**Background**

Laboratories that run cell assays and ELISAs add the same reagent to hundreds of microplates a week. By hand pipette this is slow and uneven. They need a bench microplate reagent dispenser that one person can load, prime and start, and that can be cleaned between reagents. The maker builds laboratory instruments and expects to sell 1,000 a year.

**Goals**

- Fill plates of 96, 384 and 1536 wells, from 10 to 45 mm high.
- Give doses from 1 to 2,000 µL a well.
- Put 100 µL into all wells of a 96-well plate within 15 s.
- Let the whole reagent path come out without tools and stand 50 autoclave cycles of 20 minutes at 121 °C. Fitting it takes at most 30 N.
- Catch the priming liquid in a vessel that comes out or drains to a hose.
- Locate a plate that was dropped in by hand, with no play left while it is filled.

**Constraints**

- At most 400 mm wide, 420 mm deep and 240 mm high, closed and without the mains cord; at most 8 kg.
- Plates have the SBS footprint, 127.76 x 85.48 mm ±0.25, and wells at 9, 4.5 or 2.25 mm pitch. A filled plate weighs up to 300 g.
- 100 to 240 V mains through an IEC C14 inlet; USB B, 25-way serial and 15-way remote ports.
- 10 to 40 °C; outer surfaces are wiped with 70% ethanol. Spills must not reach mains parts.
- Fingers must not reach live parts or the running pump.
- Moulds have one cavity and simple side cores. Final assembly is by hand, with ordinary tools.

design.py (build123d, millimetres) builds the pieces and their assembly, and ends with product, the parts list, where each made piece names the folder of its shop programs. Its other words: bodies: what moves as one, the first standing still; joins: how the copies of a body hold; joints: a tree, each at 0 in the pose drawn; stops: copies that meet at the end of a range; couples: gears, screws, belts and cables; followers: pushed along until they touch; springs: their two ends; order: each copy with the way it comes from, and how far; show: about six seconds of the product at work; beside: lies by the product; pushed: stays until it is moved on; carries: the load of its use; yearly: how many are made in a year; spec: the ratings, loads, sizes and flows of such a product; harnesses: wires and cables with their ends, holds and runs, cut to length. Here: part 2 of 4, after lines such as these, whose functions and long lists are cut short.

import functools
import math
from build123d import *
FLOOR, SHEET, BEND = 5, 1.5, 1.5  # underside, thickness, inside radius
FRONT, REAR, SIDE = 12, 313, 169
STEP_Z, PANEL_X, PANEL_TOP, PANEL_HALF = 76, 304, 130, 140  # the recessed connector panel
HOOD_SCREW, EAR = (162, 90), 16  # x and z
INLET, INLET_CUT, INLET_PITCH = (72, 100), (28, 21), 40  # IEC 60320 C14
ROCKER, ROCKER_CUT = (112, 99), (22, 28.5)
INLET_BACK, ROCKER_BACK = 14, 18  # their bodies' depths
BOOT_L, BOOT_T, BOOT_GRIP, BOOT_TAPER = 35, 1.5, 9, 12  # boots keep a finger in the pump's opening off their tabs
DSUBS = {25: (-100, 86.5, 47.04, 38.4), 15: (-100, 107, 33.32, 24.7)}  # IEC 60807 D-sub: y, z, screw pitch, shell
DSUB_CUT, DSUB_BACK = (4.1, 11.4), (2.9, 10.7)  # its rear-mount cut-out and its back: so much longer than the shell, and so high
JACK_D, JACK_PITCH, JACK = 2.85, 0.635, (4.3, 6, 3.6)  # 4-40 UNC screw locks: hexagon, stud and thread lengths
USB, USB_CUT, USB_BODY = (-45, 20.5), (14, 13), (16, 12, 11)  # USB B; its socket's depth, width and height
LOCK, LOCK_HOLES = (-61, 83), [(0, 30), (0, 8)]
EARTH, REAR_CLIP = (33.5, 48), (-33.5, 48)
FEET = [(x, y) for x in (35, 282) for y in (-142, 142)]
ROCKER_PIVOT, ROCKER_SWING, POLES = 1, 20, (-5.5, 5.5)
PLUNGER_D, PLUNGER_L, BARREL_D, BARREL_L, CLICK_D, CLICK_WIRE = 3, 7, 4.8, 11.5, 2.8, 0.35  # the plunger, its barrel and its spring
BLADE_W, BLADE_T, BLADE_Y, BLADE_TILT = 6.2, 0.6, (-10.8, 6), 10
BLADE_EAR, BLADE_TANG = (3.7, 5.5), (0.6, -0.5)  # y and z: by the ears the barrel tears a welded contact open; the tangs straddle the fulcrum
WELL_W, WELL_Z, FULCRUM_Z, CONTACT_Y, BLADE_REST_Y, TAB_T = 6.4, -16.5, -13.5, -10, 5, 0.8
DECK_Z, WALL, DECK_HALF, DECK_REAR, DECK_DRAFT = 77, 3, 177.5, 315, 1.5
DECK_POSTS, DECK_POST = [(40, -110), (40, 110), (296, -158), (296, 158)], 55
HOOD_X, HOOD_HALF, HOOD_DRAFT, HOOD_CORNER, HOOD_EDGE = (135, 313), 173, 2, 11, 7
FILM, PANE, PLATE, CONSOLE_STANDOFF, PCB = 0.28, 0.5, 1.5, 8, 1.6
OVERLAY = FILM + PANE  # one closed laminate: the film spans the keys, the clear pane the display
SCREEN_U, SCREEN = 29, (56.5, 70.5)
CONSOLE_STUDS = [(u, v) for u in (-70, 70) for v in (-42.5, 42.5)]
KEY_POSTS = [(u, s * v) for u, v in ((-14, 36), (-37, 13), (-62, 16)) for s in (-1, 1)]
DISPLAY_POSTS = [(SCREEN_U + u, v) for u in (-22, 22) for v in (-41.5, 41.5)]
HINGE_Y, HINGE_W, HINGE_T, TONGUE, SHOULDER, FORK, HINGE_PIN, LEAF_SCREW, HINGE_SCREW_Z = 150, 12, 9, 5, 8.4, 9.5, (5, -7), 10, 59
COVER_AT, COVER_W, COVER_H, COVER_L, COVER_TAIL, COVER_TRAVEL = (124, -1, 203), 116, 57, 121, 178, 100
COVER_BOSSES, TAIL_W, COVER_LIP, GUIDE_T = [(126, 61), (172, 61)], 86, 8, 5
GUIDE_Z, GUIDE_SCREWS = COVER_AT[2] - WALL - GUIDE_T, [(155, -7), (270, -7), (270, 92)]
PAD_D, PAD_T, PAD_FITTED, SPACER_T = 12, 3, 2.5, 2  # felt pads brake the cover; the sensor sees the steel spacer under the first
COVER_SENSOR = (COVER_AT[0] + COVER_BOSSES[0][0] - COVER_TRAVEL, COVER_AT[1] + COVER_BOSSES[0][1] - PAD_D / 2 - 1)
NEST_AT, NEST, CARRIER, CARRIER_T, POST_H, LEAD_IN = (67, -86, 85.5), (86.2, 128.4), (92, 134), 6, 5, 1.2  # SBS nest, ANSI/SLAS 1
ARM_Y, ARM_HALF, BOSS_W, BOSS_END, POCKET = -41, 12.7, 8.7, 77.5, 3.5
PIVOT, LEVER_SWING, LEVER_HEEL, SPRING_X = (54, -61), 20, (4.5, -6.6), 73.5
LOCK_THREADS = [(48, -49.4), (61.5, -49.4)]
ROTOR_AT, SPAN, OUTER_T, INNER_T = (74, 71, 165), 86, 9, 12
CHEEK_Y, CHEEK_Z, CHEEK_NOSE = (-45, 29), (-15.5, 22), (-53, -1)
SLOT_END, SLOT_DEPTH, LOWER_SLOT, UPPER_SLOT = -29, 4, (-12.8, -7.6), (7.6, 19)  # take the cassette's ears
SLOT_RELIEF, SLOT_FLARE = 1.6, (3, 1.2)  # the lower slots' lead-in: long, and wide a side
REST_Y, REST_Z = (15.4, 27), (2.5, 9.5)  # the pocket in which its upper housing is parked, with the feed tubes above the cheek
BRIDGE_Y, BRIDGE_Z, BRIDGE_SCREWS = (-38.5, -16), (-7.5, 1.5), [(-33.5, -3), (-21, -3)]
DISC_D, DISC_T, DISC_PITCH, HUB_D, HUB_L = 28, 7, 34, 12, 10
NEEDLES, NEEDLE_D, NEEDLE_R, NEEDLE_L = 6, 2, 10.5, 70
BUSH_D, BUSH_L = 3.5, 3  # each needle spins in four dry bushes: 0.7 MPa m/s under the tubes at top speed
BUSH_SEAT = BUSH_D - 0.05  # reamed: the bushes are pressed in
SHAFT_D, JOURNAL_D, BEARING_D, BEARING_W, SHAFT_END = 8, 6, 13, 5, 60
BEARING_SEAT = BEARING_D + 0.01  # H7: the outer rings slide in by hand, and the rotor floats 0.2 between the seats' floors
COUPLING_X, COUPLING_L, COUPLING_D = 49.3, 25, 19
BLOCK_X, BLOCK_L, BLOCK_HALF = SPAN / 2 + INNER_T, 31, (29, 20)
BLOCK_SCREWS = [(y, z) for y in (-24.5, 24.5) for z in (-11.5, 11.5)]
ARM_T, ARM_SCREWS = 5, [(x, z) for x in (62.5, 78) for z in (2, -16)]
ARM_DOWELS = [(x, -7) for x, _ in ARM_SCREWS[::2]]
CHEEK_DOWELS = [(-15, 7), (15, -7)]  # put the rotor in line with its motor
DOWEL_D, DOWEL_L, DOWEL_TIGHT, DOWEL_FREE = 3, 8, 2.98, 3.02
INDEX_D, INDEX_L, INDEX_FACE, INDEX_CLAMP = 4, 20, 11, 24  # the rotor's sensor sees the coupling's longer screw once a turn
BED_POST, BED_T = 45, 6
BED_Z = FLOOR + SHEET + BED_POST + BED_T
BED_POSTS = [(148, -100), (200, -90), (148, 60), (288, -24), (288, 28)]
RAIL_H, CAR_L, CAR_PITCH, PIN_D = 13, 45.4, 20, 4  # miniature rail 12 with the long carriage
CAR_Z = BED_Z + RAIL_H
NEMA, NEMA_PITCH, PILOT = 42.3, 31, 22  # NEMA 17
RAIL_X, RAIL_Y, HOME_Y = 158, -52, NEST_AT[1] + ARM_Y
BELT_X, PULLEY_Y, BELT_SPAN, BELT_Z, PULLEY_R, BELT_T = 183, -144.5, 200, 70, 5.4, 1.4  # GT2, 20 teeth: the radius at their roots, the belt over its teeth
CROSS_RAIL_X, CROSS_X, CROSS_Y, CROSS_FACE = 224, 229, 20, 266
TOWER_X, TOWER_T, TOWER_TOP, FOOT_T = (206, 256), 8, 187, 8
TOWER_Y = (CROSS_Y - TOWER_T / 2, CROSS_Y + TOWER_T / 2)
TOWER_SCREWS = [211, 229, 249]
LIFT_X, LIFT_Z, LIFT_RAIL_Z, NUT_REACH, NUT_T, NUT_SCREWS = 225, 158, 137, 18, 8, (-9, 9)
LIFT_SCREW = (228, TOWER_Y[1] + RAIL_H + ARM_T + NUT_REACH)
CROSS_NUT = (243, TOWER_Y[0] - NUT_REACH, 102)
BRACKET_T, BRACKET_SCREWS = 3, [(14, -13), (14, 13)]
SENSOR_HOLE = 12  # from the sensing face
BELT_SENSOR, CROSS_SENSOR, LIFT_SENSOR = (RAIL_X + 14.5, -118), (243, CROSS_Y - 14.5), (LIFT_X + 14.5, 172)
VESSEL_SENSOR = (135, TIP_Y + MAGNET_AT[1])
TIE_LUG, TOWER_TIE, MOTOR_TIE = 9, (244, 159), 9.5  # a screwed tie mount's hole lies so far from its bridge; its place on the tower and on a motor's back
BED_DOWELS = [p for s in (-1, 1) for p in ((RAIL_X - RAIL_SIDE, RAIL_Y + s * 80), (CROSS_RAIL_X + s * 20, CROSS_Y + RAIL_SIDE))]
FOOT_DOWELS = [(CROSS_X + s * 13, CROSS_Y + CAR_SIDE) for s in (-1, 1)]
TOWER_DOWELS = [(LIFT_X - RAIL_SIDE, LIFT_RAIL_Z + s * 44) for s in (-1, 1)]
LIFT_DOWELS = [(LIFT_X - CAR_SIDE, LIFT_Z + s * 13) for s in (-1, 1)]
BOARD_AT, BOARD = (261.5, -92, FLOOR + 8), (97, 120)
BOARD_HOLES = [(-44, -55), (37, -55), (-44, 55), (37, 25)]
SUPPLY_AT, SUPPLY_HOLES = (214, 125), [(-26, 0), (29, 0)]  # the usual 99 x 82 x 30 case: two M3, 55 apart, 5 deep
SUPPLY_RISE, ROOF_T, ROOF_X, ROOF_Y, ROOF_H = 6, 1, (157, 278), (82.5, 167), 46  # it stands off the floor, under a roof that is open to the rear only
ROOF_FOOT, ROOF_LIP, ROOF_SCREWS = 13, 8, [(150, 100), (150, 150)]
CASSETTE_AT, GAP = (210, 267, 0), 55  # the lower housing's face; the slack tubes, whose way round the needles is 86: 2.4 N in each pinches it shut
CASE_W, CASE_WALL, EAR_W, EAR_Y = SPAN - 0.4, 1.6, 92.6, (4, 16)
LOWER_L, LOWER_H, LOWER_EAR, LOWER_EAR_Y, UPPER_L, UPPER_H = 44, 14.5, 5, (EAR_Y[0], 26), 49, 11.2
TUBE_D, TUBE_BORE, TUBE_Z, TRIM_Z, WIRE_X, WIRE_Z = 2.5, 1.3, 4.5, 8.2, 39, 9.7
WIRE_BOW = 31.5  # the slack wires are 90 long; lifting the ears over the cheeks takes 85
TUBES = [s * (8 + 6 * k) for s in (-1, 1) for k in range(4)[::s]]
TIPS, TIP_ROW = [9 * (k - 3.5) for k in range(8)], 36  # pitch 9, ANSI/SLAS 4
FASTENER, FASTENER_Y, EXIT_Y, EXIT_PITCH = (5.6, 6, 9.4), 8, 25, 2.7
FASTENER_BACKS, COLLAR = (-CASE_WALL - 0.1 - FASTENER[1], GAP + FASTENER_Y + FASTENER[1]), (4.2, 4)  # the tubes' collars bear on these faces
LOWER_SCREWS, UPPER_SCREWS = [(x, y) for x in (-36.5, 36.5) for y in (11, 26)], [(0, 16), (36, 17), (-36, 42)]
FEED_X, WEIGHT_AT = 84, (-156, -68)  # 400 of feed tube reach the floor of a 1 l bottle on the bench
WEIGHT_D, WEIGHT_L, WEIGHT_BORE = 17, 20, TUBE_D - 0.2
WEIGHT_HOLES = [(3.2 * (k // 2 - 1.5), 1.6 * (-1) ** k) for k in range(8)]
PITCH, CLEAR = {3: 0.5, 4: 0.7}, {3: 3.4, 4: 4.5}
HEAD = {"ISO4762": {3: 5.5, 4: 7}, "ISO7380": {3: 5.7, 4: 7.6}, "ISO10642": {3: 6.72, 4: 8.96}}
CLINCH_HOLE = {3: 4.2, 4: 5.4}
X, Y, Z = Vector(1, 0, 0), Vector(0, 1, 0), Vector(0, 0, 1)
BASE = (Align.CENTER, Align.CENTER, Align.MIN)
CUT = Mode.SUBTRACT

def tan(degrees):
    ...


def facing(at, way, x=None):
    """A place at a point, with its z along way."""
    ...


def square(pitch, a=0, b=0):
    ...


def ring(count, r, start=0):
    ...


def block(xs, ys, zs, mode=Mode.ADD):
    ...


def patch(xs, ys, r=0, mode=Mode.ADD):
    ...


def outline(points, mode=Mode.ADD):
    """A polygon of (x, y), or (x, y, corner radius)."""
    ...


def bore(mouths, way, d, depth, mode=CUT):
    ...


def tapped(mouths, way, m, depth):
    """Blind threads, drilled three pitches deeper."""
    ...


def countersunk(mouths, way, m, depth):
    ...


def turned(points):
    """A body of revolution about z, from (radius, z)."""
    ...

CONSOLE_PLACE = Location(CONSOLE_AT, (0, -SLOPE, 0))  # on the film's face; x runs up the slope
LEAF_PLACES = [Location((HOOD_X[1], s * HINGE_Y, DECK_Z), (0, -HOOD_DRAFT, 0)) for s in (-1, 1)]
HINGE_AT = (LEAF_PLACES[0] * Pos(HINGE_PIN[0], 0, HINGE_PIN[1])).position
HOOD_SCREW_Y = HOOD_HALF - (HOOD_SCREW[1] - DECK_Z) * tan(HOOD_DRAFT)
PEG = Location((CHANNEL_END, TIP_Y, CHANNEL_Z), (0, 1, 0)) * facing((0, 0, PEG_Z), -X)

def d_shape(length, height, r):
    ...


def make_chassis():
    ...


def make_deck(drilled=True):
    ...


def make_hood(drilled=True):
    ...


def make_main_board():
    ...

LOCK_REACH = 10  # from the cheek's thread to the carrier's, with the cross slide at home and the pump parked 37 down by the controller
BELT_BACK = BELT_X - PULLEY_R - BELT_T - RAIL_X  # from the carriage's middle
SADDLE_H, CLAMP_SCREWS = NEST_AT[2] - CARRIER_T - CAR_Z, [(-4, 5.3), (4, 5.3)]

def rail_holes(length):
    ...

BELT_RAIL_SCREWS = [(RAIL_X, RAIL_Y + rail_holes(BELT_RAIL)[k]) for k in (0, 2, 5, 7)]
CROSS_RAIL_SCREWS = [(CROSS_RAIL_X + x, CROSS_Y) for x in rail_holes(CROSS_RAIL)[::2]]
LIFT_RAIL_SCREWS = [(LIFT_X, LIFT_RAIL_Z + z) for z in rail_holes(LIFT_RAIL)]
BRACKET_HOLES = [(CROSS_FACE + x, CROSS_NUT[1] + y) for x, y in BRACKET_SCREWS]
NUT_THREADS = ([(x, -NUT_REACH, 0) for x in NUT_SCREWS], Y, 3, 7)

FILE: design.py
def make_nut_block():
    """Its origin is on the lead screw; it is screwed on at -y."""
    with BuildPart() as holder:
        with BuildSketch():
            outline([(-14, -NUT_REACH), (14, -NUT_REACH), (14, 13, 6), (-14, 13, 6)])
        extrude(amount=NUT_T / 2, both=True)
        bore([(0, 0, -NUT_T / 2)], Z, 10.8, NUT_T)  # the nut floats until it is screwed tight
        bore([(*p, -NUT_T / 2) for p in ring(4, 8)], Z, 3, NUT_T)
        tapped(*NUT_THREADS)
    return holder.part


# ======== pump ========
ARM_CAR = square(CAR_PITCH, LIFT_X - ROTOR_AT[0], LIFT_Z - ROTOR_AT[2])
ARM_NUT = [(LIFT_SCREW[0] - ROTOR_AT[0] + x, LIFT_Z - ROTOR_AT[2]) for x in NUT_SCREWS]
COUPLING_SCREWS = [COUPLING_X + 2.7, COUPLING_X + COUPLING_L - 2.7]
CHEEK_KEYHOLE = ([(COUPLING_SCREWS[0], 0, CHEEK_Z[1])], -Z, 4.5, CHEEK_Z[1] - 8)  # for the keys of the coupling's screws
BLOCK_KEYHOLE = ([(COUPLING_SCREWS[1], 0, BLOCK_HALF[1])], -Z, 5, BLOCK_HALF[1] - 8)
BLOCK_THREADS = ([(x, -BLOCK_HALF[0], z) for x, z in ARM_SCREWS], Y, 4, 7.4)
BLOCK_DOWELS = ([(x, -BLOCK_HALF[0], z) for x, z in ARM_DOWELS], Y, DOWEL_TIGHT, 6)
INDEX_HOLE = ([(COUPLING_SCREWS[1], BLOCK_HALF[0], 0)], -Y, INDEX_D + 0.1, BLOCK_HALF[0] - INDEX_FACE + 1)
INDEX_THREAD = ([(BLOCK_X + BLOCK_L, INDEX_CLAMP, 0)], -X, 3, BLOCK_X + BLOCK_L - COUPLING_SCREWS[1] + 1.1)
CHEEK_THREAD = ([(NEST_AT[0] + LOCK_THREADS[0][0] + LOCK_REACH - ROTOR_AT[0], CHEEK_NOSE[0], -7.5)], Y, 4, 8.5)  # for the transport lock
BRIDGE_THREADS = [([(s * SPAN / 2, *p) for p in BRIDGE_SCREWS], X * -s, 4, 12) for s in (-1, 1)]


def make_pump_arm():
    face = -BLOCK_HALF[0]
    with BuildPart() as arm:
        with BuildSketch(Plane.XZ.offset(-face)):
            patch((BLOCK_X + 3, ARM_NUT[1][0] + 7), (-23, BLOCK_HALF[1]), 2)
        extrude(amount=ARM_T)
        bore([(x, face, z) for x, z in ARM_SCREWS], -Y, CLEAR[4], ARM_T)
        bore([(x, face - ARM_T, z) for x, z in ARM_SCREWS], Y, 7.4, 3)
        for d, places in ((CLEAR[3], ARM_CAR), (DOWEL_FREE, ARM_DOWELS), (DOWEL_TIGHT, [(x - ROTOR_AT[0], z - ROTOR_AT[2]) for x, z in LIFT_DOWELS])):
            bore([(x, face, z) for x, z in places], -Y, d, ARM_T)
        countersunk([(x, face - ARM_T, z) for x, z in ARM_NUT], Y, 3, ARM_T)
    return arm.part


def make_motor_block():
    w, h = BLOCK_HALF
    with BuildPart() as body:
        block((BLOCK_X, BLOCK_X + BLOCK_L), (-w, w), (-h, h))
        bore([(BLOCK_X, 0, 0)], X, PILOT + 0.1, BLOCK_L)
        bore([(BLOCK_X, *p) for p in square(NEMA_PITCH) + BLOCK_SCREWS], X, CLEAR[3], BLOCK_L)
        bore([(BLOCK_X, *p) for p in square(NEMA_PITCH)], X, 6, 5)
        bore([(BLOCK_X, *p) for p in CHEEK_DOWELS], X, DOWEL_TIGHT, 6)
        for holes in (BLOCK_KEYHOLE, BLOCK_DOWELS, INDEX_HOLE):
            bore(*holes)
        for threads in (BLOCK_THREADS, INDEX_THREAD):
            tapped(*threads)
    return body.part


def cheek(side, thick):
    """A cheek with the cassette's slots and the bearing's seat; side: 1 next to the hood."""
    (y0, y1), (z0, z1), (ny, nz), face = CHEEK_Y, CHEEK_Z, CHEEK_NOSE, side * SPAN / 2
    (ry0, ry1), (rz0, rz1) = REST_Y, REST_Z
    with BuildPart() as plate:
        with BuildSketch(Plane.YZ.offset(face)):
            outline([(ny, z0, 1), (y1, z0, 3), (y1, z1, 5), (y0, z1, 5), (y0, nz, 4), (ny, nz, 1.5)])
        extrude(amount=thick, dir=X * side)
        with BuildSketch(Plane.YZ.offset(face)):  # working slots, with relieved corners
            for zs in (LOWER_SLOT, UPPER_SLOT):
                patch((ny - 1, SLOT_END), zs)
            r, (low, high), (long, wide) = SLOT_RELIEF, LOWER_SLOT, SLOT_FLARE
            with Locations((SLOT_END - r, low), (SLOT_END - r, high), (SLOT_END, UPPER_SLOT[0] + r), (SLOT_END, UPPER_SLOT[1] - r)):
                Circle(r)
            outline([(ny - long, low - 2 * wide), (ny + long, low), (ny + long, high), (ny - long, high + 2 * wide)])
            patch((y0 - 1, y0 + 8), (UPPER_SLOT[0], z1 + 1))
        extrude(amount=SLOT_DEPTH, dir=X * side, mode=CUT)
        with BuildSketch(Plane.YZ.offset(face)):  # rest slot
            with BuildLine():
                RadiusArc((-6, z1 + 1), (ry0, rz1), 32)
                Polyline((ry0, rz1), (ry0, rz0), (ry1, rz0), (ry1, rz1), (y1 + 1, rz1), (y1 + 1, z1 + 1), (-6, z1 + 1))
            make_face()
            fillet(vertices().group_by(Axis.Y)[0], 1.6)
        extrude(amount=SLOT_DEPTH - 0.2, dir=X * side, mode=CUT)
        bore([(face, 0, 0)], X * side, BEARING_SEAT, BEARING_W + 0.1)
        bore([(face, 0, 0)], X * side, BEARING_D - 2, BEARING_W + 1)
        countersunk([(face + side * thick, *p) for p in BRIDGE_SCREWS], X * -side, 4, thick)
    return plate.part


def make_outer_cheek():
    return cheek(-1, OUTER_T)


def make_inner_cheek():
    with BuildPart() as plate:
        add(cheek(1, INNER_T))
        bore([(BLOCK_X, 0, 0)], -X, COUPLING_D + 2, INNER_T - BEARING_W - 1)
        bore(*CHEEK_KEYHOLE)
        bore([(BLOCK_X, *p) for p in CHEEK_DOWELS], -X, DOWEL_FREE, 6)
        tapped([(BLOCK_X, *p) for p in BLOCK_SCREWS], -X, 3, 5)
        tapped(*CHEEK_THREAD)
    return plate.part


def make_bridge():
    with BuildPart() as bridge:
        block((-SPAN / 2, SPAN / 2), BRIDGE_Y, BRIDGE_Z)
        for threads in BRIDGE_THREADS:
            tapped(*threads)
    return bridge.part


HUB_PIN = (DISC_T + HUB_L) / 2  # from the disc's middle
DISC_PLACES = [facing((x, 0, 0), X * s, Z) for x, s in ((-DISC_PITCH, 1), (DISC_PITCH, -1), (0, -1))]
CROSS_PINS = [(p * Pos(0, 0, HUB_PIN)).position.X for p in DISC_PLACES]


def make_rotor_shaft():
    """Along z."""
    r, j, half = SHAFT_D / 2, JOURNAL_D / 2, SPAN / 2
    with BuildPart() as shaft:
        turned([(0, 0.2 - half - BEARING_W), (j - 0.3, 0.2 - half - BEARING_W), (j, 0.5 - half - BEARING_W), (j, -half), (r, -half), (r, half), (j, half), (j, SHAFT_END - 0.3), (j - 0.3, SHAFT_END), (0, SHAFT_END)])
        bore([(-SHAFT_D, 0, z) for z in CROSS_PINS], X, 2, 2 * SHAFT_D)
        block((j - 0.5, j), (-j, j), (COUPLING_X + 0.2, SHAFT_END), CUT)
    return shaft.part


NEEDLE_HOLES = [(*p, DISC_T / 2) for p in ring(NEEDLES, NEEDLE_R, 30)]
NEEDLE_BORE, NEEDLE_SEAT = NEEDLE_D + 0.2, NEEDLE_L / 2 + 0.2 - DISC_PITCH + DISC_T / 2
BUSHES = [s * x for s in (-1, 1) for x in (DISC_PITCH - (DISC_T - BUSH_L) / 2, (DISC_T - BUSH_L) / 2)[::-s]]  # their middles, along the rotor


def disc(blind):
    with BuildPart() as wheel:
        turned([(SHAFT_D / 2, -DISC_T / 2), (DISC_D / 2, -DISC_T / 2, 0.6), (DISC_D / 2, DISC_T / 2, 0.6), (HUB_D / 2, DISC_T / 2), (HUB_D / 2, DISC_T / 2 + HUB_L), (SHAFT_D / 2, DISC_T / 2 + HUB_L)])
        bore(NEEDLE_HOLES, -Z, NEEDLE_BORE, NEEDLE_SEAT)
        bore(NEEDLE_HOLES, -Z, BUSH_SEAT, BUSH_L if blind else DISC_T)
        bore([(-HUB_D, 0, HUB_PIN)], X, 2, 2 * HUB_D)
    return wheel.part


def make_needle():
    return make_pin(NEEDLE_D, NEEDLE_L)


def make_end_disc():
    return disc(True)


def make_middle_disc():
    return disc(False)


# ======== cassette ========
def case_plan(length):
    """A housing from above: its face, which the tubes leave, lies on y = 0."""
    with BuildSketch() as plan:
        patch((-CASE_W / 2, CASE_W / 2), (0, length), 2)
    return plan.sketch


def case_tray(length, height, ear, ear_y, screws):
    inner, w = CASE_W / 2 - CASE_WALL, CASE_WALL
    with BuildPart() as tray:
        extrude(case_plan(length), height, taper=0.6)
        with BuildSketch():
            patch((-EAR_W / 2, EAR_W / 2), ear_y, 1)
        extrude(amount=ear, taper=0.6)
        with BuildSketch(Plane.XY.offset(w)):
            patch((-inner, inner), (w, length - w), 0.6)
            for s in (-1, 1):
                patch((s * (CASE_W / 2 + 0.2), s * (EAR_W / 2 - w)), (ear_y[0] + w, ear_y[1] - w))
        extrude(amount=height, taper=-0.6, mode=CUT)
        with Locations(*[(x, y, w) for x, y in screws]):
            Cone(2.4, 2.2, height - w, align=BASE)
            Cone(0.8, 0.92, height - w, align=BASE, mode=CUT)
        add([notch(x, 0, TUBE_Z, TUBE_D) for x in TUBES] + [notch(s * WIRE_X, 0, WIRE_Z, 1) for s in (-1, 1)], mode=CUT)
    return tray.part


def notch(x, y, z, d):
    """An open-topped seat for something round that passes a wall."""
    r = d / 2 + 0.1
    with BuildPart() as cut:
        with BuildSketch(Plane.XZ.offset(-y)):
            outline([(x - r, z - d / 2), (x + r, z - d / 2), (x + r + 0.2, z + 12), (x - r - 0.2, z + 12)])
        extrude(amount=CASE_WALL + 0.05, both=True)
    return cut.part


def make_lower_housing():
    with BuildPart() as tray:
        add(case_tray(LOWER_L, LOWER_H, LOWER_EAR, LOWER_EAR_Y, LOWER_SCREWS))
        with BuildSketch(Plane.XY.offset(CASE_WALL)):  # ledges under the tip band
            for s in (-1, 1):
                patch((s * 35.2, s * 36.8), (TIP_ROW - 4, TIP_ROW + 4))
        extrude(amount=LOWER_H - CASE_WALL - 1.5, taper=0.6)
    return tray.part


def make_upper_housing():
    with BuildPart() as tray:
        add(case_tray(UPPER_L, UPPER_H, UPPER_H, EAR_Y, UPPER_SCREWS))
        add([notch(x, UPPER_L, TRIM_Z, 3) for x in TUBES], mode=CUT)
        with BuildSketch(Plane.YZ.offset(CASE_W / 2)):  # the feed tubes leave here
            y0, y1, z = EXIT_Y - 1.5, EXIT_Y + 7 * EXIT_PITCH + 1.5, TUBE_Z - TUBE_D / 2
            outline([(y0, z), (y1, z), (y1 + 0.2, UPPER_H), (y0 - 0.2, UPPER_H)])
        extrude(amount=CASE_WALL + 0.1, both=True, mode=CUT)
    return tray.part


def make_lower_lid():
    with BuildPart() as lid:
        with BuildSketch():
            add(case_plan(LOWER_L))
            for x in TIPS:  # the middle two locate the band; it shrinks and grows in the slots of the others
                with Locations((x, TIP_ROW)):
                    Circle(1.25, mode=CUT) if x in TIPS[3:5] else SlotOverall(3.2, 2.5, mode=CUT)
        extrude(amount=CASE_WALL)
        bore([(*p, 0) for p in LOWER_SCREWS], Z, 2.4, CASE_WALL)
    return lid.part


def make_upper_lid():
    with BuildPart() as lid:
        with BuildSketch():
            add(case_plan(UPPER_L))
            for x in TUBES:  # sight strips
                patch((x - 1, x + 1), (4, 22), 0.9, CUT)
        extrude(amount=CASE_WALL)
        bore([(*p, 0) for p in UPPER_SCREWS], Z, 2.4, CASE_WALL)
    return lid.part


def make_screw_cover():
    """It grips the heads of the calibration screws, so that they keep their setting."""
    with BuildPart() as cover:
        with BuildSketch(Plane.XY.offset(2.8)):
            RectangleRounded(2 * TUBES[-1] + 9, 9, 3)
        extrude(amount=-4.3, taper=2)
        bore([(x, 0, 0) for x in TUBES], Z, HEAD["ISO4762"][3] - 0.4, 3)
    return cover.part


def make_tip_band():
    with BuildPart() as tip:
        turned([(0.36, -5), (0.74, -5), (0.8, -1.5), (1.2, -1.5), (1.2, 0), (1.18, 1.6), (0.62, 6), (0.25, 6)])
    with BuildPart() as band:
        with BuildSketch():
            RectangleRounded(76, 6, 1)
            with Locations(*[(x, 0) for x in TIPS]):
                Circle(1, mode=CUT)
        extrude(amount=-1.5)
        with Locations(*[(x, 0) for x in TIPS]):
            add(tip.part)
    return band.part


def make_fastener():
    """Its origin is on the tube, which runs along z."""
    w, l, h = FASTENER
    with BuildPart() as cube:
        with BuildSketch():
            patch((-w / 2, w / 2), (CASE_WALL - TUBE_Z, CASE_WALL - TUBE_Z + h), 0.6)
            Circle(TUBE_D / 2 + 0.05, mode=CUT)
            outline([(-0.95, 0), (0.95, 0), (0.95, -1.6), (1.4, -3), (-1.4, -3), (-0.95, -1.6)], CUT)  # it snaps over the tube
        extrude(amount=l, taper=0.6)
        bore([(0, TRIM_Z - TUBE_Z, 0)], Z, 3, l)
    return cube.part


def make_inlet_weight():
    with BuildPart() as weight:
        Cylinder(WEIGHT_D / 2, WEIGHT_L, align=BASE)
        chamfer(weight.edges().filter_by(GeomType.CIRCLE), 0.5)
        bore([(*p, 0) for p in WEIGHT_HOLES], Z, WEIGHT_BORE, WEIGHT_L)
    return weight.part


def make_tube(k):
    """Silicone tube k, from its tip through both housings to the weight."""
    x, tip, h, lane = TUBES[k], TIPS[k], TUBE_Z, GAP + EXIT_Y + (7 - k) * EXIT_PITCH
    inward = (k - 3.5) * EXIT_PITCH
    out, back = FEED_X - inward, WEIGHT_AT[1] + inward
    wx, wy, wz = WEIGHT_AT[0], WEIGHT_AT[1] - WEIGHT_HOLES[7 - k][0], WEIGHT_D / 2 + WEIGHT_HOLES[7 - k][1]
    with BuildPart() as tube:
        with BuildLine() as path:
            FilletPolyline((tip, -TIP_ROW, LOWER_H - 1.5), (tip, -TIP_ROW, h), (tip, 5 - TIP_ROW, h), radius=4.5)
            Bezier((tip, 5 - TIP_ROW, h), (tip, -22, h), (x, -22, h), (x, -13, h))
            FilletPolyline((x, -13, h), (x, lane, h), (45, lane, h), radius=5)
            FilletPolyline((45, lane, h), (out, lane, h), (out, back, h), (wx + 100, back, h), radius=24 - inward)
            Bezier((wx + 100, back, h), (wx + 85, back, h), (wx + 75, back, wz), (wx + 60, back, wz))
            Bezier((wx + 60, back, wz), (wx + 40, back, wz), (wx + 25, wy, wz), (wx + 5, wy, wz))
            Line((wx + 5, wy, wz), (wx - 12, wy, wz))
        with BuildSketch(Plane((tip, -TIP_ROW, LOWER_H - 1.5))):
            Circle(TUBE_D / 2)
            Circle(TUBE_BORE / 2, mode=CUT)
        sweep(path=path.wire())
        for y, way in zip(FASTENER_BACKS, (-Y, Y)):
            add(facing((x, y, h), way) * make_ring(2, COLLAR[0], 0, COLLAR[1]))
    return tube.part


# ======== bought parts ========
def hexagon(across, z0, z1, mode=Mode.ADD):
    with BuildSketch(Plane.XY.offset(z0)) as section:
        RegularPolygon(across / 2, 6, major_radius=False)
    extrude(section.sketch, z1 - z0, mode=mode)


@functools.cache
def make_screw(name):
    kind, size = name.split()
    d, length = map(float, size.lstrip("M").split("x"))
    r = d / 2
    with BuildPart() as screw:
        if kind == "TAPPING":
            turned([(0, -length), (0.1 * d, -length), (r, 0.8 * d - length), (r, 0), (0.95 * d, 0), (0.95 * d, 0.48 * d), (0.62 * d, 0.83 * d), (0, 0.83 * d)])
            for xs, ys in (((-r, r), (-0.25, 0.25)), ((-0.25, 0.25), (-r, r))):
                block(xs, ys, (0.4 * d, d), CUT)
            return screw.part
        head = HEAD.get(kind, {}).get(d, d) / 2
        top, form = {"ISO4762": (d, [(r, 0), (head, 0), (head, d, 0.3)]), "ISO7380": (0.55 * d, [(r, 0), (head, 0), (head, 0.1 * d), (0.75 * head, 0.4 * d), (0.45 * head, 0.55 * d)]),
                     "ISO10642": (0, [(r, r - head), (head, 0)]), "ISO4026": (0, [(r, 0)])}[kind]
        turned([(0, -length), (0.78 * r, -length), (r, 0.22 * r - length), *form, (0, top)])
        hexagon({"ISO4762": 0.8, "ISO4026": 0.5}.get(kind, 0.64) * d, top - 0.4 * d, top, CUT)
    return screw.part


def make_nut(m, height):
    with BuildPart() as nut:
        hexagon({3: 5.5, 4: 7}[m], 0, height)
        Hole(m / 2)
    return nut.part


def make_ring(inside, outside, z0, z1):
    """Washers, inserts, pressed standoffs and bearing rings."""
    with BuildPart() as washer:
        turned([(inside / 2, z0), (outside / 2, z0), (outside / 2, z1), (inside / 2, z1)])
    return washer.part


def make_pin(d, length):
    with BuildPart() as pin:
        Cylinder(d / 2, length, align=BASE)
        chamfer(pin.edges().filter_by(GeomType.CIRCLE), d / 10)
    return pin.part


def make_clinch_nut(m):
    body, high = {3: (6.3, 1.5), 4: (7.9, 2)}[m]
    with BuildPart() as nut:
        turned([(m / 2, -0.9), (CLINCH_HOLE[m] / 2, -0.9), (CLINCH_HOLE[m] / 2, 0), (body / 2, 0), (body / 2, high), (m / 2, high)])
    return nut.part


def make_post(m, across, length, stud, deep):
    """A male-female hexagon standoff, its stud on top."""
    with BuildPart() as post:
        hexagon(across, 0, length)
        bore([(0, 0, length)], Z, m, stud, Mode.ADD)
        bore([(0, 0, 0)], Z, m, deep)
    return post.part


def make_foot():
    with BuildPart() as foot:
        turned([(0, -FLOOR), (6.7, -FLOOR), (8, 0), (0, 0)])
    return foot.part


def make_circlip():
    with BuildPart() as clip:
        add(make_ring(4, 9.3, 0, 0.7))
        block((0, 5), (-1.67, 1.67), (0, 1), CUT)
    return clip.part


def make_rail(length):
    with BuildPart() as rail:
        Box(length, 12, 8, align=BASE)
        for s in (-1, 1):
            block((-length, length), (s * 5, s * 6), (4.2, 6), CUT)
        with Locations(*[(x, 0, 8) for x in rail_holes(length)]):
            CounterBoreHole(1.75, 3, 4.5)
    return rail.part


def make_carriage():
    with BuildPart() as carriage:
        block((-16.2, 16.2), (-13.5, 13.5), (3, RAIL_H))
        block((-CAR_L / 2, CAR_L / 2), (-13.1, 13.1), (3, RAIL_H - 0.5))
        block((-CAR_L, CAR_L), (-6.05, 6.05), (0, 8.05), CUT)
        for s in (-1, 1):
            block((-CAR_L / 2, CAR_L / 2), (s * 5.05, s * 7), (4.25, 5.95))
        bore([(*p, RAIL_H) for p in square(CAR_PITCH)], -Z, 3, 3.5)
    return carriage.part


def motor_socket(length):
    return Vector(NEMA / 2 + 4, 0, 5 - length)


def make_motor(length, shaft):
    """A NEMA 17 stepper: its face on z = 0, its JST PH socket at +x, two threads in its back."""
    with BuildPart() as motor:
        block((-NEMA / 2, NEMA / 2), (-NEMA / 2, NEMA / 2), (-length, 0))
        chamfer(motor.edges().filter_by(Axis.Z), 4.5)
        Cylinder(PILOT / 2, 2, align=BASE)
        bore([(0, 0, 2)], -Z, shaft + 0.1, 9)
        bore([(*p, 0) for p in square(NEMA_PITCH)], -Z, 3, 4.5)
        block((0, motor_socket(length).X), (-8, 8), (2 - length, 8 - length))
        bore([(s * MOTOR_TIE, 0, -length) for s in (-1, 1)], Z, 3, 5)
    return motor.part


def make_motor_shaft():
    with BuildPart() as shaft:
        bore([(0, 0, -6.9)], Z, 5, 30.9, Mode.ADD)
        block((2, 3), (-3, 3), (9, 24), CUT)
    return shaft.part


def make_lead_screw():
    with BuildPart() as screw:
        bore([(0, 0, -6.9)], Z, 8, 106.9, Mode.ADD)
    return screw.part


def make_lead_nut():
    with BuildPart() as nut:
        turned([(4, -10), (5.1, -10), (5.1, 0), (11, 0), (11, 3.5), (5.1, 3.5), (5.1, 5), (4, 5)])
        bore([(*p, 0) for p in ring(4, 8)], Z, 3.5, 3.5)
    return nut.part


def make_pulley():
    with BuildPart() as pulley:
        turned([(2.5, -11.5), (8, -11.5), (8, -3.5), (PULLEY_R, -3.5), (PULLEY_R, 3.5), (8, 3.5), (8, 4.5), (2.5, 4.5)])
        bore([(0, 0, -8)], X, 3, 9)
    return pulley.part


def make_idler():
    with BuildPart() as idler:
        turned([(2.5, -4.3), (9, -4.3), (9, -3.5), (PULLEY_R, -3.5), (PULLEY_R, 3.5), (9, 3.5), (9, 4.3), (2.5, 4.3)])
    return idler.part


def make_belt():
    with BuildPart() as belt:
        with BuildSketch():
            SlotCenterToCenter(BELT_SPAN, 2 * (PULLEY_R + BELT_T), rotation=90)
            SlotCenterToCenter(BELT_SPAN, 2 * PULLEY_R, rotation=90, mode=CUT)
        extrude(amount=3, both=True)
    return belt.part


def make_coupling():
    with BuildPart() as coupling:
        turned([(3, 0), (COUPLING_D / 2, 0), (COUPLING_D / 2, COUPLING_L), (2.5, COUPLING_L), (2.5, COUPLING_L - 7), (3.5, COUPLING_L - 7), (3.5, 7), (3, 7)])
        bore([(0, 0, x - COUPLING_X) for x in COUPLING_SCREWS], X, 4, COUPLING_D)
    return coupling.part


def make_sensor():
    """It senses toward -x from its origin."""
    with BuildPart() as sensor:
        block((0, 23), (-4, 4), (0, 8))
        countersunk([(SENSOR_HOLE, 0, 8)], -Z, 3, 8)
    return sensor.part


SUPPLY_TERMINALS = {name: (41, 9.5 * k - 33.25, 19.5) for k, name in enumerate(("V+", "V-", "PE", "N", "L"))}


def make_supply():
    with BuildPart() as supply:
        block((-49.5, 32.5), (-41, 41), (0, 30))
        block((-49.5, 49.5), (-41, 41), (0, 4))
        block((32.5, 47.5), (-38.75, 10.25), (0, 17))
        bore(SUPPLY_TERMINALS.values(), -Z, 6.6, 3, Mode.ADD)
        bore([(*p, 0) for p in SUPPLY_HOLES], Z, 3, 5)
        with Locations((-8.5, 0, 30)), GridLocations(12, 12, 6, 6):
            Cylinder(3.5, 2, mode=CUT)
    return supply.part


def make_terminal_cover():
    with BuildPart() as cover:
        block((32.7, 49.5), (-39.95, 11.45), (10, 25.5))
        block((32.7, 49.5), (-38.75, 10.25), (10, 24.3), CUT)
    return cover.part


INLET_PINS = {"L": (-7, -2), "N": (7, -2), "PE": (0, 2)}
C14 = [(-12.3, -8.3, 1.5), (12.3, -8.3, 1.5), (12.3, 3.3), (7.3, 8.3), (-7.3, 8.3), (-12.3, 3.3)]


def make_inlet():
    """Its flange lies behind the panel, on z = 0."""
    with BuildPart() as inlet:
        with BuildSketch():
            RectangleRounded(INLET_CUT[0] - 0.4, INLET_CUT[1] - 0.4, 3)
        extrude(amount=4.5)
        extrude(inlet.faces().sort_by(Axis.Z)[0], INLET_BACK)
        block((-24.5, 24.5), (-11.5, 11.5), (-5, 0))
        with BuildSketch(Plane.XY.offset(4.5)):
            outline(C14)
        extrude(amount=-16.5, mode=CUT)
        for x, y in INLET_PINS.values():
            block((x - 1, x + 1), (y - 2, y + 2), (-12, 3))
            block((x - 0.4, x + 0.4), (y - 2.4, y + 2.4), (-22, -INLET_BACK))
        bore([(s * INLET_PITCH / 2, 0, 0) for s in (-1, 1)], -Z, 3, 5)
    return inlet.part

def make_mains_plug():
    with BuildPart() as plug:
        with BuildSketch(Plane.XY.offset(-12)):
            outline(C14)
            offset(amount=-0.3)
        extrude(amount=18)
        with BuildSketch(Plane.XY.offset(6)):
            RectangleRounded(28, 20, 4)
        extrude(amount=26, taper=5)
        turned([(0, 32), (6.5, 32), (6.5, 39), (5.5, 39), (5.5, 41), (6, 41), (5.5, 50, 1), (0, 50)])
        for x, y in INLET_PINS.values():
            block((x - 1, x + 1), (y - 2, y + 2), (-12, 4), CUT)
    return plug.part


ROCKER_TABS = {"L": (POLES[0], 0), "N": (POLES[1], 0), "L2": (POLES[0], CONTACT_Y), "N2": (POLES[1], CONTACT_Y)}
BARRELS = [Location((x, 0, 0), (180 - ROCKER_SWING / 2, 0, 0)) for x in POLES]  # from the rocker's pivot toward the blades
BLADE_DEPTH = (ROCKER_PIVOT - FULCRUM_Z) * math.cos(math.radians(BLADE_TILT)) - TAB_T / 2 - BLADE_T
CLICK_L = (BLADE_DEPTH - PLUNGER_D / 2) / math.cos(math.radians(ROCKER_SWING / 2 + BLADE_TILT)) + PLUNGER_D / 2 - PLUNGER_L  # the springs as fitted


def make_switch():
    w, l = ROCKER_CUT[0] / 2, ROCKER_CUT[1] / 2
    with BuildPart() as switch:
        block((-12.5, 12.5), (-15.5, 15.5), (0, 2.5))
        chamfer(switch.faces().sort_by(Axis.Z)[-1].edges(), 1)
        block((0.1 - w, w - 0.1), (0.1 - l, l - 0.1), (-ROCKER_BACK, 0))
        for s in (-1, 1):  # snaps
            block((-4, 4), (0, s * (l + 0.5)), (-5, -SHEET))
        block((-9.2, 9.2), (-11.4, 11.4), (-7, 3), CUT)
        bore([(-10.2, 0, ROCKER_PIVOT)], X, 1.6, 20.4)
        for s, turn in ((1, 0), (-1, ROCKER_SWING)):  # the rocker's stops
            block((-1, 1), (s * 6, s * 9), (WELL_Z, 0))
            add(Location((0, 0, ROCKER_PIVOT), (turn, 0, 0)) * make_rocker(), mode=CUT)
        for x in POLES:  # a well for each pole, with its fixed contact, the fulcrum and the open blade's rest
            xs = (x - WELL_W / 2, x + WELL_W / 2)
            block(xs, (-11.4, 11.4), (WELL_Z, 0), CUT)
            for y in (CONTACT_Y, 0, BLADE_REST_Y):
                top = FULCRUM_Z - abs(y) * tan(BLADE_TILT)
                block(xs, (y - TAB_T / 2, y + TAB_T / 2), (WELL_Z, top))
                bore([(xs[0], y, top)], X, TAB_T, WELL_W, Mode.ADD)
        for x, y in ROCKER_TABS.values():
            block((x - 3.15, x + 3.15), (y - TAB_T / 2, y + TAB_T / 2), (-27, -ROCKER_BACK))
    return switch.part


def make_rocker():
    with BuildPart() as rocker:
        with BuildSketch(Plane.YZ):
            Circle(11)
            outline([(0, 4), (-12, 9), (-12, -2), (12, -4), (12, 3.5)], Mode.INTERSECT)
        extrude(amount=9, both=True)
        bore([(-10.1, 0, 0)], X, 1.5, 20.2, Mode.ADD)
        with Locations(*BARRELS):
            Cylinder(BARREL_D / 2, BARREL_L, align=BASE)
            Cylinder(PLUNGER_D / 2 + 0.05, BARREL_L, align=BASE, mode=CUT)
    return rocker.part


def make_rocker_plunger():
    r = PLUNGER_D / 2
    with BuildPart() as plunger:
        Cylinder(r, PLUNGER_L - r, align=BASE)
        with Locations((0, 0, PLUNGER_L - r)):
            Sphere(r)
    return plunger.part


def make_contact_blade():
    """Its origin is the middle of the fulcrum's round edge."""
    under = TAB_T / 2
    with BuildPart() as blade:
        block((-BLADE_W / 2, BLADE_W / 2), BLADE_Y, (under, under + BLADE_T))
        for s in (-1, 1):
            for y, z in (BLADE_EAR, BLADE_TANG):
                block((-BLADE_W / 4, BLADE_W / 4), (s * y, s * (y + BLADE_T)), (under, z))
    return blade.part


def make_boot(inside, mouth, drop=0):
    """It is stretched over a body that ends on z = 0; inside and mouth are (width, height, corner radius), and the mouth drops to the wires."""
    tip = BOOT_GRIP - BOOT_L
    with BuildPart() as boot:
        for t, mode in ((BOOT_T, Mode.ADD), (0, CUT)):
            for (w, h, r), y, z in ((inside, 0, BOOT_GRIP), (inside, 0, tip + BOOT_TAPER), (mouth, -drop, tip)):
                with BuildSketch(Pos(0, y, z)):
                    RectangleRounded(w + 2 * t, h + 2 * t, r + t)
            loft(ruled=True, mode=mode)
    return boot.part


def make_dsub(ways):
    """Its flange lies behind the panel, on z = 0.8."""
    pitch, shell = DSUBS[ways][2:]
    with BuildPart() as socket:
        with BuildSketch():
            RectangleRounded(pitch + 6, 12.5, 1.5)
        extrude(amount=0.8)
        for grow, depth, mode in ((1, 6, Mode.ADD), (0.5, 6, CUT)):
            with BuildSketch(Plane.XY.offset(0.8)):
                add(d_shape(shell + 2 * grow, 7.8 + 2 * grow, 1.5 + grow))
            extrude(amount=depth, mode=mode)
        with BuildSketch():
            add(d_shape(shell + DSUB_BACK[0], DSUB_BACK[1], 2))
        extrude(amount=-5)
        bore([(*dsub_pin(ways, n), -8) for n in range(1, ways + 1)], Z, 1, 14, Mode.ADD)
        for d, mode in ((4.6, Mode.ADD), (JACK_D, CUT)):
            bore([(s * pitch / 2, 0, 0.8) for s in (-1, 1)], -Z, d, 3.5, mode)
    return socket.part


def dsub_pin(ways, n):
    top = (ways + 1) // 2
    return (2.77 * (n - (top + 1) / 2), 1.42) if n <= top else (2.77 * (n - top - top / 2), -1.42)


def make_usb_socket():
    """It stands on the board, on z = 0, with its mouth on x = 0."""
    depth, w, h = USB_BODY
    with BuildPart() as socket:
        block((-depth, 0), (-w / 2, w / 2), (0, h))
        block((-9, 0), (-4.25, 4.25), (h / 2 - 3.9, h / 2 + 3.9), CUT)
        block((-10, -1), (-2.8, 2.8), (h / 2 - 1.6, h / 2 + 1.6))
    return socket.part


DISPLAY_SOCKET = (-24, 0, -PCB - 6)


def make_display():
    with BuildPart() as module:
        block((-33, 33), (-45, 45), (-PCB, 0))
        block((-32, 32), (-38.5, 38.5), (0, 6.2))
        bore([(u - SCREEN_U, v, 0) for u, v in DISPLAY_POSTS], -Z, 3.2, PCB)
        block((DISPLAY_SOCKET[0] - 2.5, DISPLAY_SOCKET[0] + 2.5), (-8, 8), (DISPLAY_SOCKET[2], 0))
    return module.part


def make_screen():
    with BuildPart() as screen:
        block((-29, 29), (-36, 36), (6.2, CONSOLE_STANDOFF - 0.5))
    return screen.part


def make_p_clip():
    with BuildPart() as clip:
        with BuildSketch(Plane.YZ):
            patch((-8, 5), (0, 2.4))
            with Locations((-9, 3)):
                Circle(3)
                Circle(1.75, mode=CUT)
        extrude(amount=5, both=True)
        bore([(0, 0, 0)], Z, 4.3, 3)
    return clip.part


def make_tie_mount():
    """A tie passes under its bridge along y; the wires lie on it along x."""
    with BuildPart() as mount:
        block((-6, 6), (-6, 6), (0, 1))
        block((-3.5, 3.5), (-2, 2), (0, 3.8))
        block((-2, 2), (-3, 3), (1, 2.6), CUT)
    return mount.part


def make_tie_saddle():
    with BuildPart() as saddle:
        add(make_tie_mount())
        block((-TIE_LUG - 4, -3), (-4, 4), (0, 2))
        bore([(-TIE_LUG, 0, 0)], Z, 3.2, 2)
    return saddle.part


def make_limit_wire():
    """Along y, bowed toward x."""
    a, b, middle = -CASE_WALL, GAP + CASE_WALL, GAP / 2
    with BuildPart() as wire:
        with BuildLine() as path:
            Line((0, a), (0, 1))
            Bezier((0, 1), (0, 14), (WIRE_BOW, middle - 16), (WIRE_BOW, middle))
            Bezier((WIRE_BOW, middle), (WIRE_BOW, middle + 16), (0, GAP - 14), (0, GAP - 1))
            Line((0, GAP - 1), (0, b))
        with BuildSketch(Plane.XZ.offset(-a)):
            Circle(0.5)
        sweep(path=path.wire())
        bore([(0, a - 4, 0), (0, b, 0)], Y, 2.8, 4, Mode.ADD)
    return wire.part


# ======== where things stand ========
def console(points, depth):
    """Places under the console's face, with z into the hood."""
    return [CONSOLE_PLACE * facing((u, v, -depth), -Z) for u, v in points]


def level(points, z, way=Z):
    return [facing((x, y, z), way) for x, y in points]


def rear(points, x, way=X):
    return [facing((x, y, z), way, Y * way.X) for y, z in points]


def upright(points, y, way=Y):
    return [facing((x, y, z), way) for x, z in points]


def moved(at, points):
    return [(at[0] + a, at[1] + b) for a, b in points]


PUMP, TOWER_FACE, CHASSIS_TOP = Pos(ROTOR_AT), TOWER_Y[1], FLOOR + SHEET
BELT_MOTOR = Pos(BELT_X, PULLEY_Y, BED_Z - BED_T)
CROSS_MOTOR = facing((CROSS_FACE, *CROSS_NUT[1:]), -X, -Y)
LIFT_MOTOR = facing((*LIFT_SCREW, CAR_Z), Z, -X)
PUMP_MOTOR = PUMP * facing((BLOCK_X + BLOCK_L, 0, 0), -X, Y)
NUT_BLOCKS = [facing(CROSS_NUT, -X, -Z), Pos(*LIFT_SCREW, LIFT_Z)]
SENSORS = [Pos(*BELT_SENSOR, BED_Z), facing((*CROSS_SENSOR, BED_Z), Z, -Y), facing((LIFT_SENSOR[0], TOWER_FACE, LIFT_SENSOR[1]), Y, X), facing((*COVER_SENSOR, GUIDE_Z), -Z, -Y)]
MAGNET_SENSOR, INDEX_SENSOR = facing((*VESSEL_SENSOR, BED_Z - BED_T), -Z, X), PUMP * facing((COUPLING_SCREWS[1], INDEX_FACE + INDEX_L, 0), -Y, Z)
SUPPLY, DISPLAY = Pos(*SUPPLY_AT, CHASSIS_TOP + SUPPLY_RISE), CONSOLE_PLACE * Pos(SCREEN_U, 0, -OVERLAY - CONSOLE_STANDOFF)
PORTS = {ways: rear([at[:2]], PANEL_X - SHEET - 0.8)[0] for ways, at in DSUBS.items()}
INLET_PLACE, SWITCH = rear([INLET], PANEL_X - SHEET)[0], rear([ROCKER], PANEL_X)[0]
ROCKER_PLACE = SWITCH * Pos(0, 0, ROCKER_PIVOT)
CLICKS, BLADES = [ROCKER_PLACE * p for p in BARRELS], [SWITCH * Location((x, 0, FULCRUM_Z), (BLADE_TILT, 0, 0)) for x in POLES]
JACKS = [(y + s * pitch / 2, z) for y, z, pitch, _ in DSUBS.values() for s in (-1, 1)]
INLET_SCREWS = moved(INLET, [(-INLET_PITCH / 2, 0), (INLET_PITCH / 2, 0)])
EARTH_STACK, EARTH_RINGS = rear([EARTH], REAR - SHEET, -X)[0], (4, 9)  # the inlet's ring goes on first, under a nut of its own; the supply's follows
HOOD_NUTS = [p * facing((-WALL, 0, LEAF_SCREW), -X) for p in LEAF_PLACES] + console(CONSOLE_STUDS, OVERLAY + PLATE + WALL)
DOWELS = {  # by the piece that they are pressed into
    "Bed": level(BED_DOWELS, BED_Z - BED_T), "Tower foot": level(FOOT_DOWELS, CAR_Z - 3), "Tower": upright(TOWER_DOWELS, TOWER_FACE + 2, -Y), "Pump arm": upright(LIFT_DOWELS, TOWER_FACE + RAIL_H - 3),
    "Motor block": [PUMP * p for p in upright(ARM_DOWELS, -BLOCK_HALF[0] - DOWEL_L / 2) + rear(CHEEK_DOWELS, BLOCK_X - DOWEL_L / 2)]}
SIDES = [facing((HOOD_SCREW[0], 0, HOOD_SCREW[1]), Y * s) for s in (-1, 1)]
PINS = [facing((HINGE_AT.X, s * HINGE_Y, HINGE_AT.Z), Y * s) for s in (-1, 1)]
LEVER = Pos(NEST_AT) * Pos(*PIVOT, 0.1 - POCKET)
BEARINGS = [PUMP * facing((s * SPAN / 2, 0, 0), X * s) for s in (-1, 1)]
CASSETTE = Pos(CASSETTE_AT)
LOWER, UPPER = CASSETTE * Rot(0, 0, 180), CASSETTE * Pos(0, GAP, 0)
TIE_SCREWS = [PUMP_MOTOR * facing((MOTOR_TIE, 0, -48), -Z, Y), LIFT_MOTOR * facing((MOTOR_TIE, 0, -34), -Z, -X), facing((TOWER_TIE[0], TOWER_Y[0], TOWER_TIE[1]), -Y, -Z)]
TIE_SADDLES = [p * Pos(TIE_LUG, 0, 0) for p in TIE_SCREWS]  # wires that a drive moves are tied to screwed mounts
TIES = [facing((REAR - SHEET, 125, 50), -X, Z), facing((PANEL_X - SHEET, -48, 105), -X, Z), Location((HOOD_X[0] + WALL, 0, DECK_Z), (0, HOOD_DRAFT, 0)) * facing((0, 0, 73), X, Z),
        facing((275, 22, BED_Z - BED_T), -Z, Y), facing((REAR - SHEET, 48, 24), -X, Y), Location((240, -HOOD_HALF + WALL, DECK_Z), (-HOOD_DRAFT, 0, 0)) * facing((0, 0, 58), Y, -X),
        Pos(255, -159, DECK_Z), LEAF_PLACES[0] * facing((-WALL, 0, 28), -X, Z)]

SCREWS = {  # name: (standard and size, the places of its copies); those in the drives and the pump are set with thread locker
    "Post screw": ("ISO7380 M4x8", level(BED_POSTS + DECK_POSTS, FLOOR, -Z)),
    "Supply screw": ("ISO7380 M3x12", level(moved(SUPPLY_AT, SUPPLY_HOLES), FLOOR, -Z)),
    "Roof screw": ("ISO7380 M3x6", level(ROOF_SCREWS, FLOOR, -Z)),  # the roof's seat is masked from the paint, which earths it
    "Peg screw": ("ISO4762 M3x10", [PEG]),
    "Tie screw": ("ISO7380 M3x6", [p * Pos(0, 0, 2) for p in TIE_SCREWS]),
    "Board screw": ("ISO7380 M3x6", level(moved(BOARD_AT, BOARD_HOLES), BOARD_AT[2] + PCB)),
    "Console screw": ("ISO7380 M3x6", console(KEY_POSTS + DISPLAY_POSTS, OVERLAY + CONSOLE_STANDOFF + PCB)),
    "Inlet screw": ("ISO7380 M3x6", rear(INLET_SCREWS, PANEL_X + 0.5)),
    "Earth stud": ("ISO4762 M4x20", rear([EARTH], REAR + 0.8)),  # its seat is masked from the paint
    "Clip screw": ("ISO4762 M4x10", rear([REAR_CLIP], REAR + 0.8)),
    "Lock screw": ("ISO4762 M4x20", rear(moved(LOCK, LOCK_HOLES[:1]), PANEL_X + 12.8)),  # in transport it goes into the inner cheek
    "Long lock screw": ("ISO4762 M4x30", rear(moved(LOCK, LOCK_HOLES[1:]), PANEL_X + 12.8)),  # and this one down into the carrier
    "Hinge block screw": ("ISO4762 M4x8", rear([(s * HINGE_Y, HINGE_SCREW_Z) for s in (-1, 1)], REAR - SHEET, -X)),
    "Leaf screw": ("ISO4762 M3x14", [p * facing((4.5, 0, LEAF_SCREW), X) for p in LEAF_PLACES]),
    "Hinge pin": ("ISO7380 M3x18", [p * Pos(0, 0, HINGE_W / 2) for p in PINS]),
    "Hood screw": ("ISO7380 M3x8", [p * Pos(0, 0, HOOD_SCREW_Y + 0.1) for p in SIDES]),
    "Guide screw": ("TAPPING 2.9x13", level(GUIDE_SCREWS, GUIDE_Z, -Z)),
    "Cover screw": ("TAPPING 2.9x9.5", level(moved(COVER_AT, COVER_BOSSES), GUIDE_Z - PAD_FITTED - SPACER_T, -Z)),
    "Rail screw": ("ISO4762 M3x8", level(BELT_RAIL_SCREWS + CROSS_RAIL_SCREWS, BED_Z + 3.5) + upright(LIFT_RAIL_SCREWS, TOWER_FACE + 3.5)),
    "Belt motor screw": ("ISO10642 M3x10", level(square(NEMA_PITCH, BELT_X, PULLEY_Y), BED_Z)),
    "Pulley screw": ("ISO4026 M3x6", [facing((BELT_X + 8, PULLEY_Y, BELT_Z - 8), X)]),
    "Idler screw": ("ISO4762 M4x10", level([(BELT_X, PULLEY_Y + BELT_SPAN)], BED_Z - BED_T, -Z)),
    "Clamp screw": ("ISO4762 M3x8", rear(moved((HOME_Y, CAR_Z), CLAMP_SCREWS), RAIL_X + BELT_BACK + 3.5)),
    "Carrier screw": ("ISO4762 M3x18", level(square(CAR_PITCH, RAIL_X, HOME_Y), NEST_AT[2])),
    "Sensor screw": ("ISO10642 M3x12", [p * Pos(SENSOR_HOLE, 0, 8) for p in SENSORS + [MAGNET_SENSOR]]),
    "Bracket screw": ("ISO4762 M3x8", level(BRACKET_HOLES, BED_Z + BRACKET_T)),
    "Cross motor screw": ("ISO4762 M3x6", [CROSS_MOTOR * Pos(*p, BRACKET_T) for p in square(NEMA_PITCH)]),
    "Foot screw": ("ISO4762 M3x8", level(square(CAR_PITCH, CROSS_X, CROSS_Y), CAR_Z + FOOT_T - 3)),
    "Tower screw": ("ISO10642 M4x16", level([(x, CROSS_Y) for x in TOWER_SCREWS], CAR_Z, -Z)),
    "Lift motor screw": ("ISO4762 M3x12", level(square(NEMA_PITCH, *LIFT_SCREW), CAR_Z + FOOT_T)),
    "Cross block screw": ("ISO10642 M3x14", upright([(CROSS_NUT[0], CROSS_NUT[2] + z) for z in NUT_SCREWS], TOWER_FACE)),
    "Lift block screw": ("ISO10642 M3x10", [PUMP * p for p in upright(ARM_NUT, -BLOCK_HALF[0] - ARM_T, -Y)]),
    "Nut screw": ("ISO4762 M3x10", [p * Pos(*q, NUT_T / 2 + 3.5) for p in NUT_BLOCKS for q in ring(4, 8)]),
    "Carriage screw": ("ISO4762 M3x8", [PUMP * p for p in upright(ARM_CAR, -BLOCK_HALF[0])]),
    "Arm screw": ("ISO4762 M4x8", [PUMP * p for p in upright(ARM_SCREWS, 3 - BLOCK_HALF[0] - ARM_T, -Y)]),
    "Pump motor screw": ("ISO4762 M3x30", [PUMP * p for p in rear(square(NEMA_PITCH), BLOCK_X + 5, -X)]),
    "Cheek screw": ("ISO4762 M3x35", [PUMP * p for p in rear(BLOCK_SCREWS, BLOCK_X + BLOCK_L)]),
    "Bridge screw": ("ISO10642 M4x20", [PUMP * p for p in rear(BRIDGE_SCREWS, BLOCK_X) + rear(BRIDGE_SCREWS, -SPAN / 2 - OUTER_T, -X)]),
    "Coupling screw": ("ISO4026 M4x6", [PUMP * Pos(COUPLING_SCREWS[0], 0, JOURNAL_D / 2 - 0.5 + 6)]),
    "Index screw": ("ISO4026 M4x8", [PUMP * Pos(COUPLING_SCREWS[1], 0, 2 + 8)]),  # on the motor shaft's flat; it passes 1 from the rotor's sensor
    "Sensor set screw": ("ISO4026 M3x10", [PUMP * facing((COUPLING_SCREWS[1] + INDEX_D / 2 + 10, INDEX_CLAMP, 0), X)]),
    "Calibration screw": ("ISO4762 M3x45", [UPPER * p for p in upright([(x, TRIM_Z) for x in TUBES], UPPER_L)]),  # adjusters, never tightened: 0.5% of the dose a turn
    "Lid screw": ("TAPPING 2.2x9.5", [LOWER * p for p in level(LOWER_SCREWS, LOWER_H + CASE_WALL)] + [UPPER * p for p in level(UPPER_SCREWS, UPPER_H + CASE_WALL)]),
}


def screws(name):
    size, places = SCREWS[name]
    return [p * make_screw(size) for p in places]


def copies(places, piece):
    return [p * piece for p in places]


if __name__ == "__main__":
    assembly = Compound(children=[
        Location() * make_chassis(),  # Chassis-1
        Location() * make_deck(),  # Deck-1
        Location() * make_hood(),  # Hood-1
        *copies(level(FEET, FLOOR), make_foot()),  # Foot
        *copies(level(BED_POSTS, CHASSIS_TOP), make_post(4, 7, BED_POST, 6, 8)),  # Bed post
        *copies(level(DECK_POSTS, CHASSIS_TOP), make_post(4, 7, DECK_POST, 6, 8)),  # Deck post
        *copies(level(DECK_POSTS, CHASSIS_TOP + DECK_POST, -Z), make_ring(4, 5, -6, 0)),  # Deck insert
        *copies(level(moved(BOARD_AT, BOARD_HOLES), FLOOR) + console(KEY_POSTS + DISPLAY_POSTS, OVERLAY), make_ring(3, 4.2, 0, 8)),  # Standoff
        *copies([p * facing((0, 0, SIDE - SHEET), -Z) for p in SIDES] + level(ROOF_SCREWS, CHASSIS_TOP + ROOF_T), make_clinch_nut(3)),  # Small clinch nut
        *copies(rear(moved(LOCK, LOCK_HOLES), PANEL_X - SHEET, -X), make_clinch_nut(4)),  # Large clinch nut
        Pos(BOARD_AT) * make_main_board(),  # Main board-1
        Pos(REAR, USB[0], BOARD_AT[2] + PCB) * make_usb_socket(),  # USB socket-1
        SUPPLY * make_supply(),  # Power supply-1
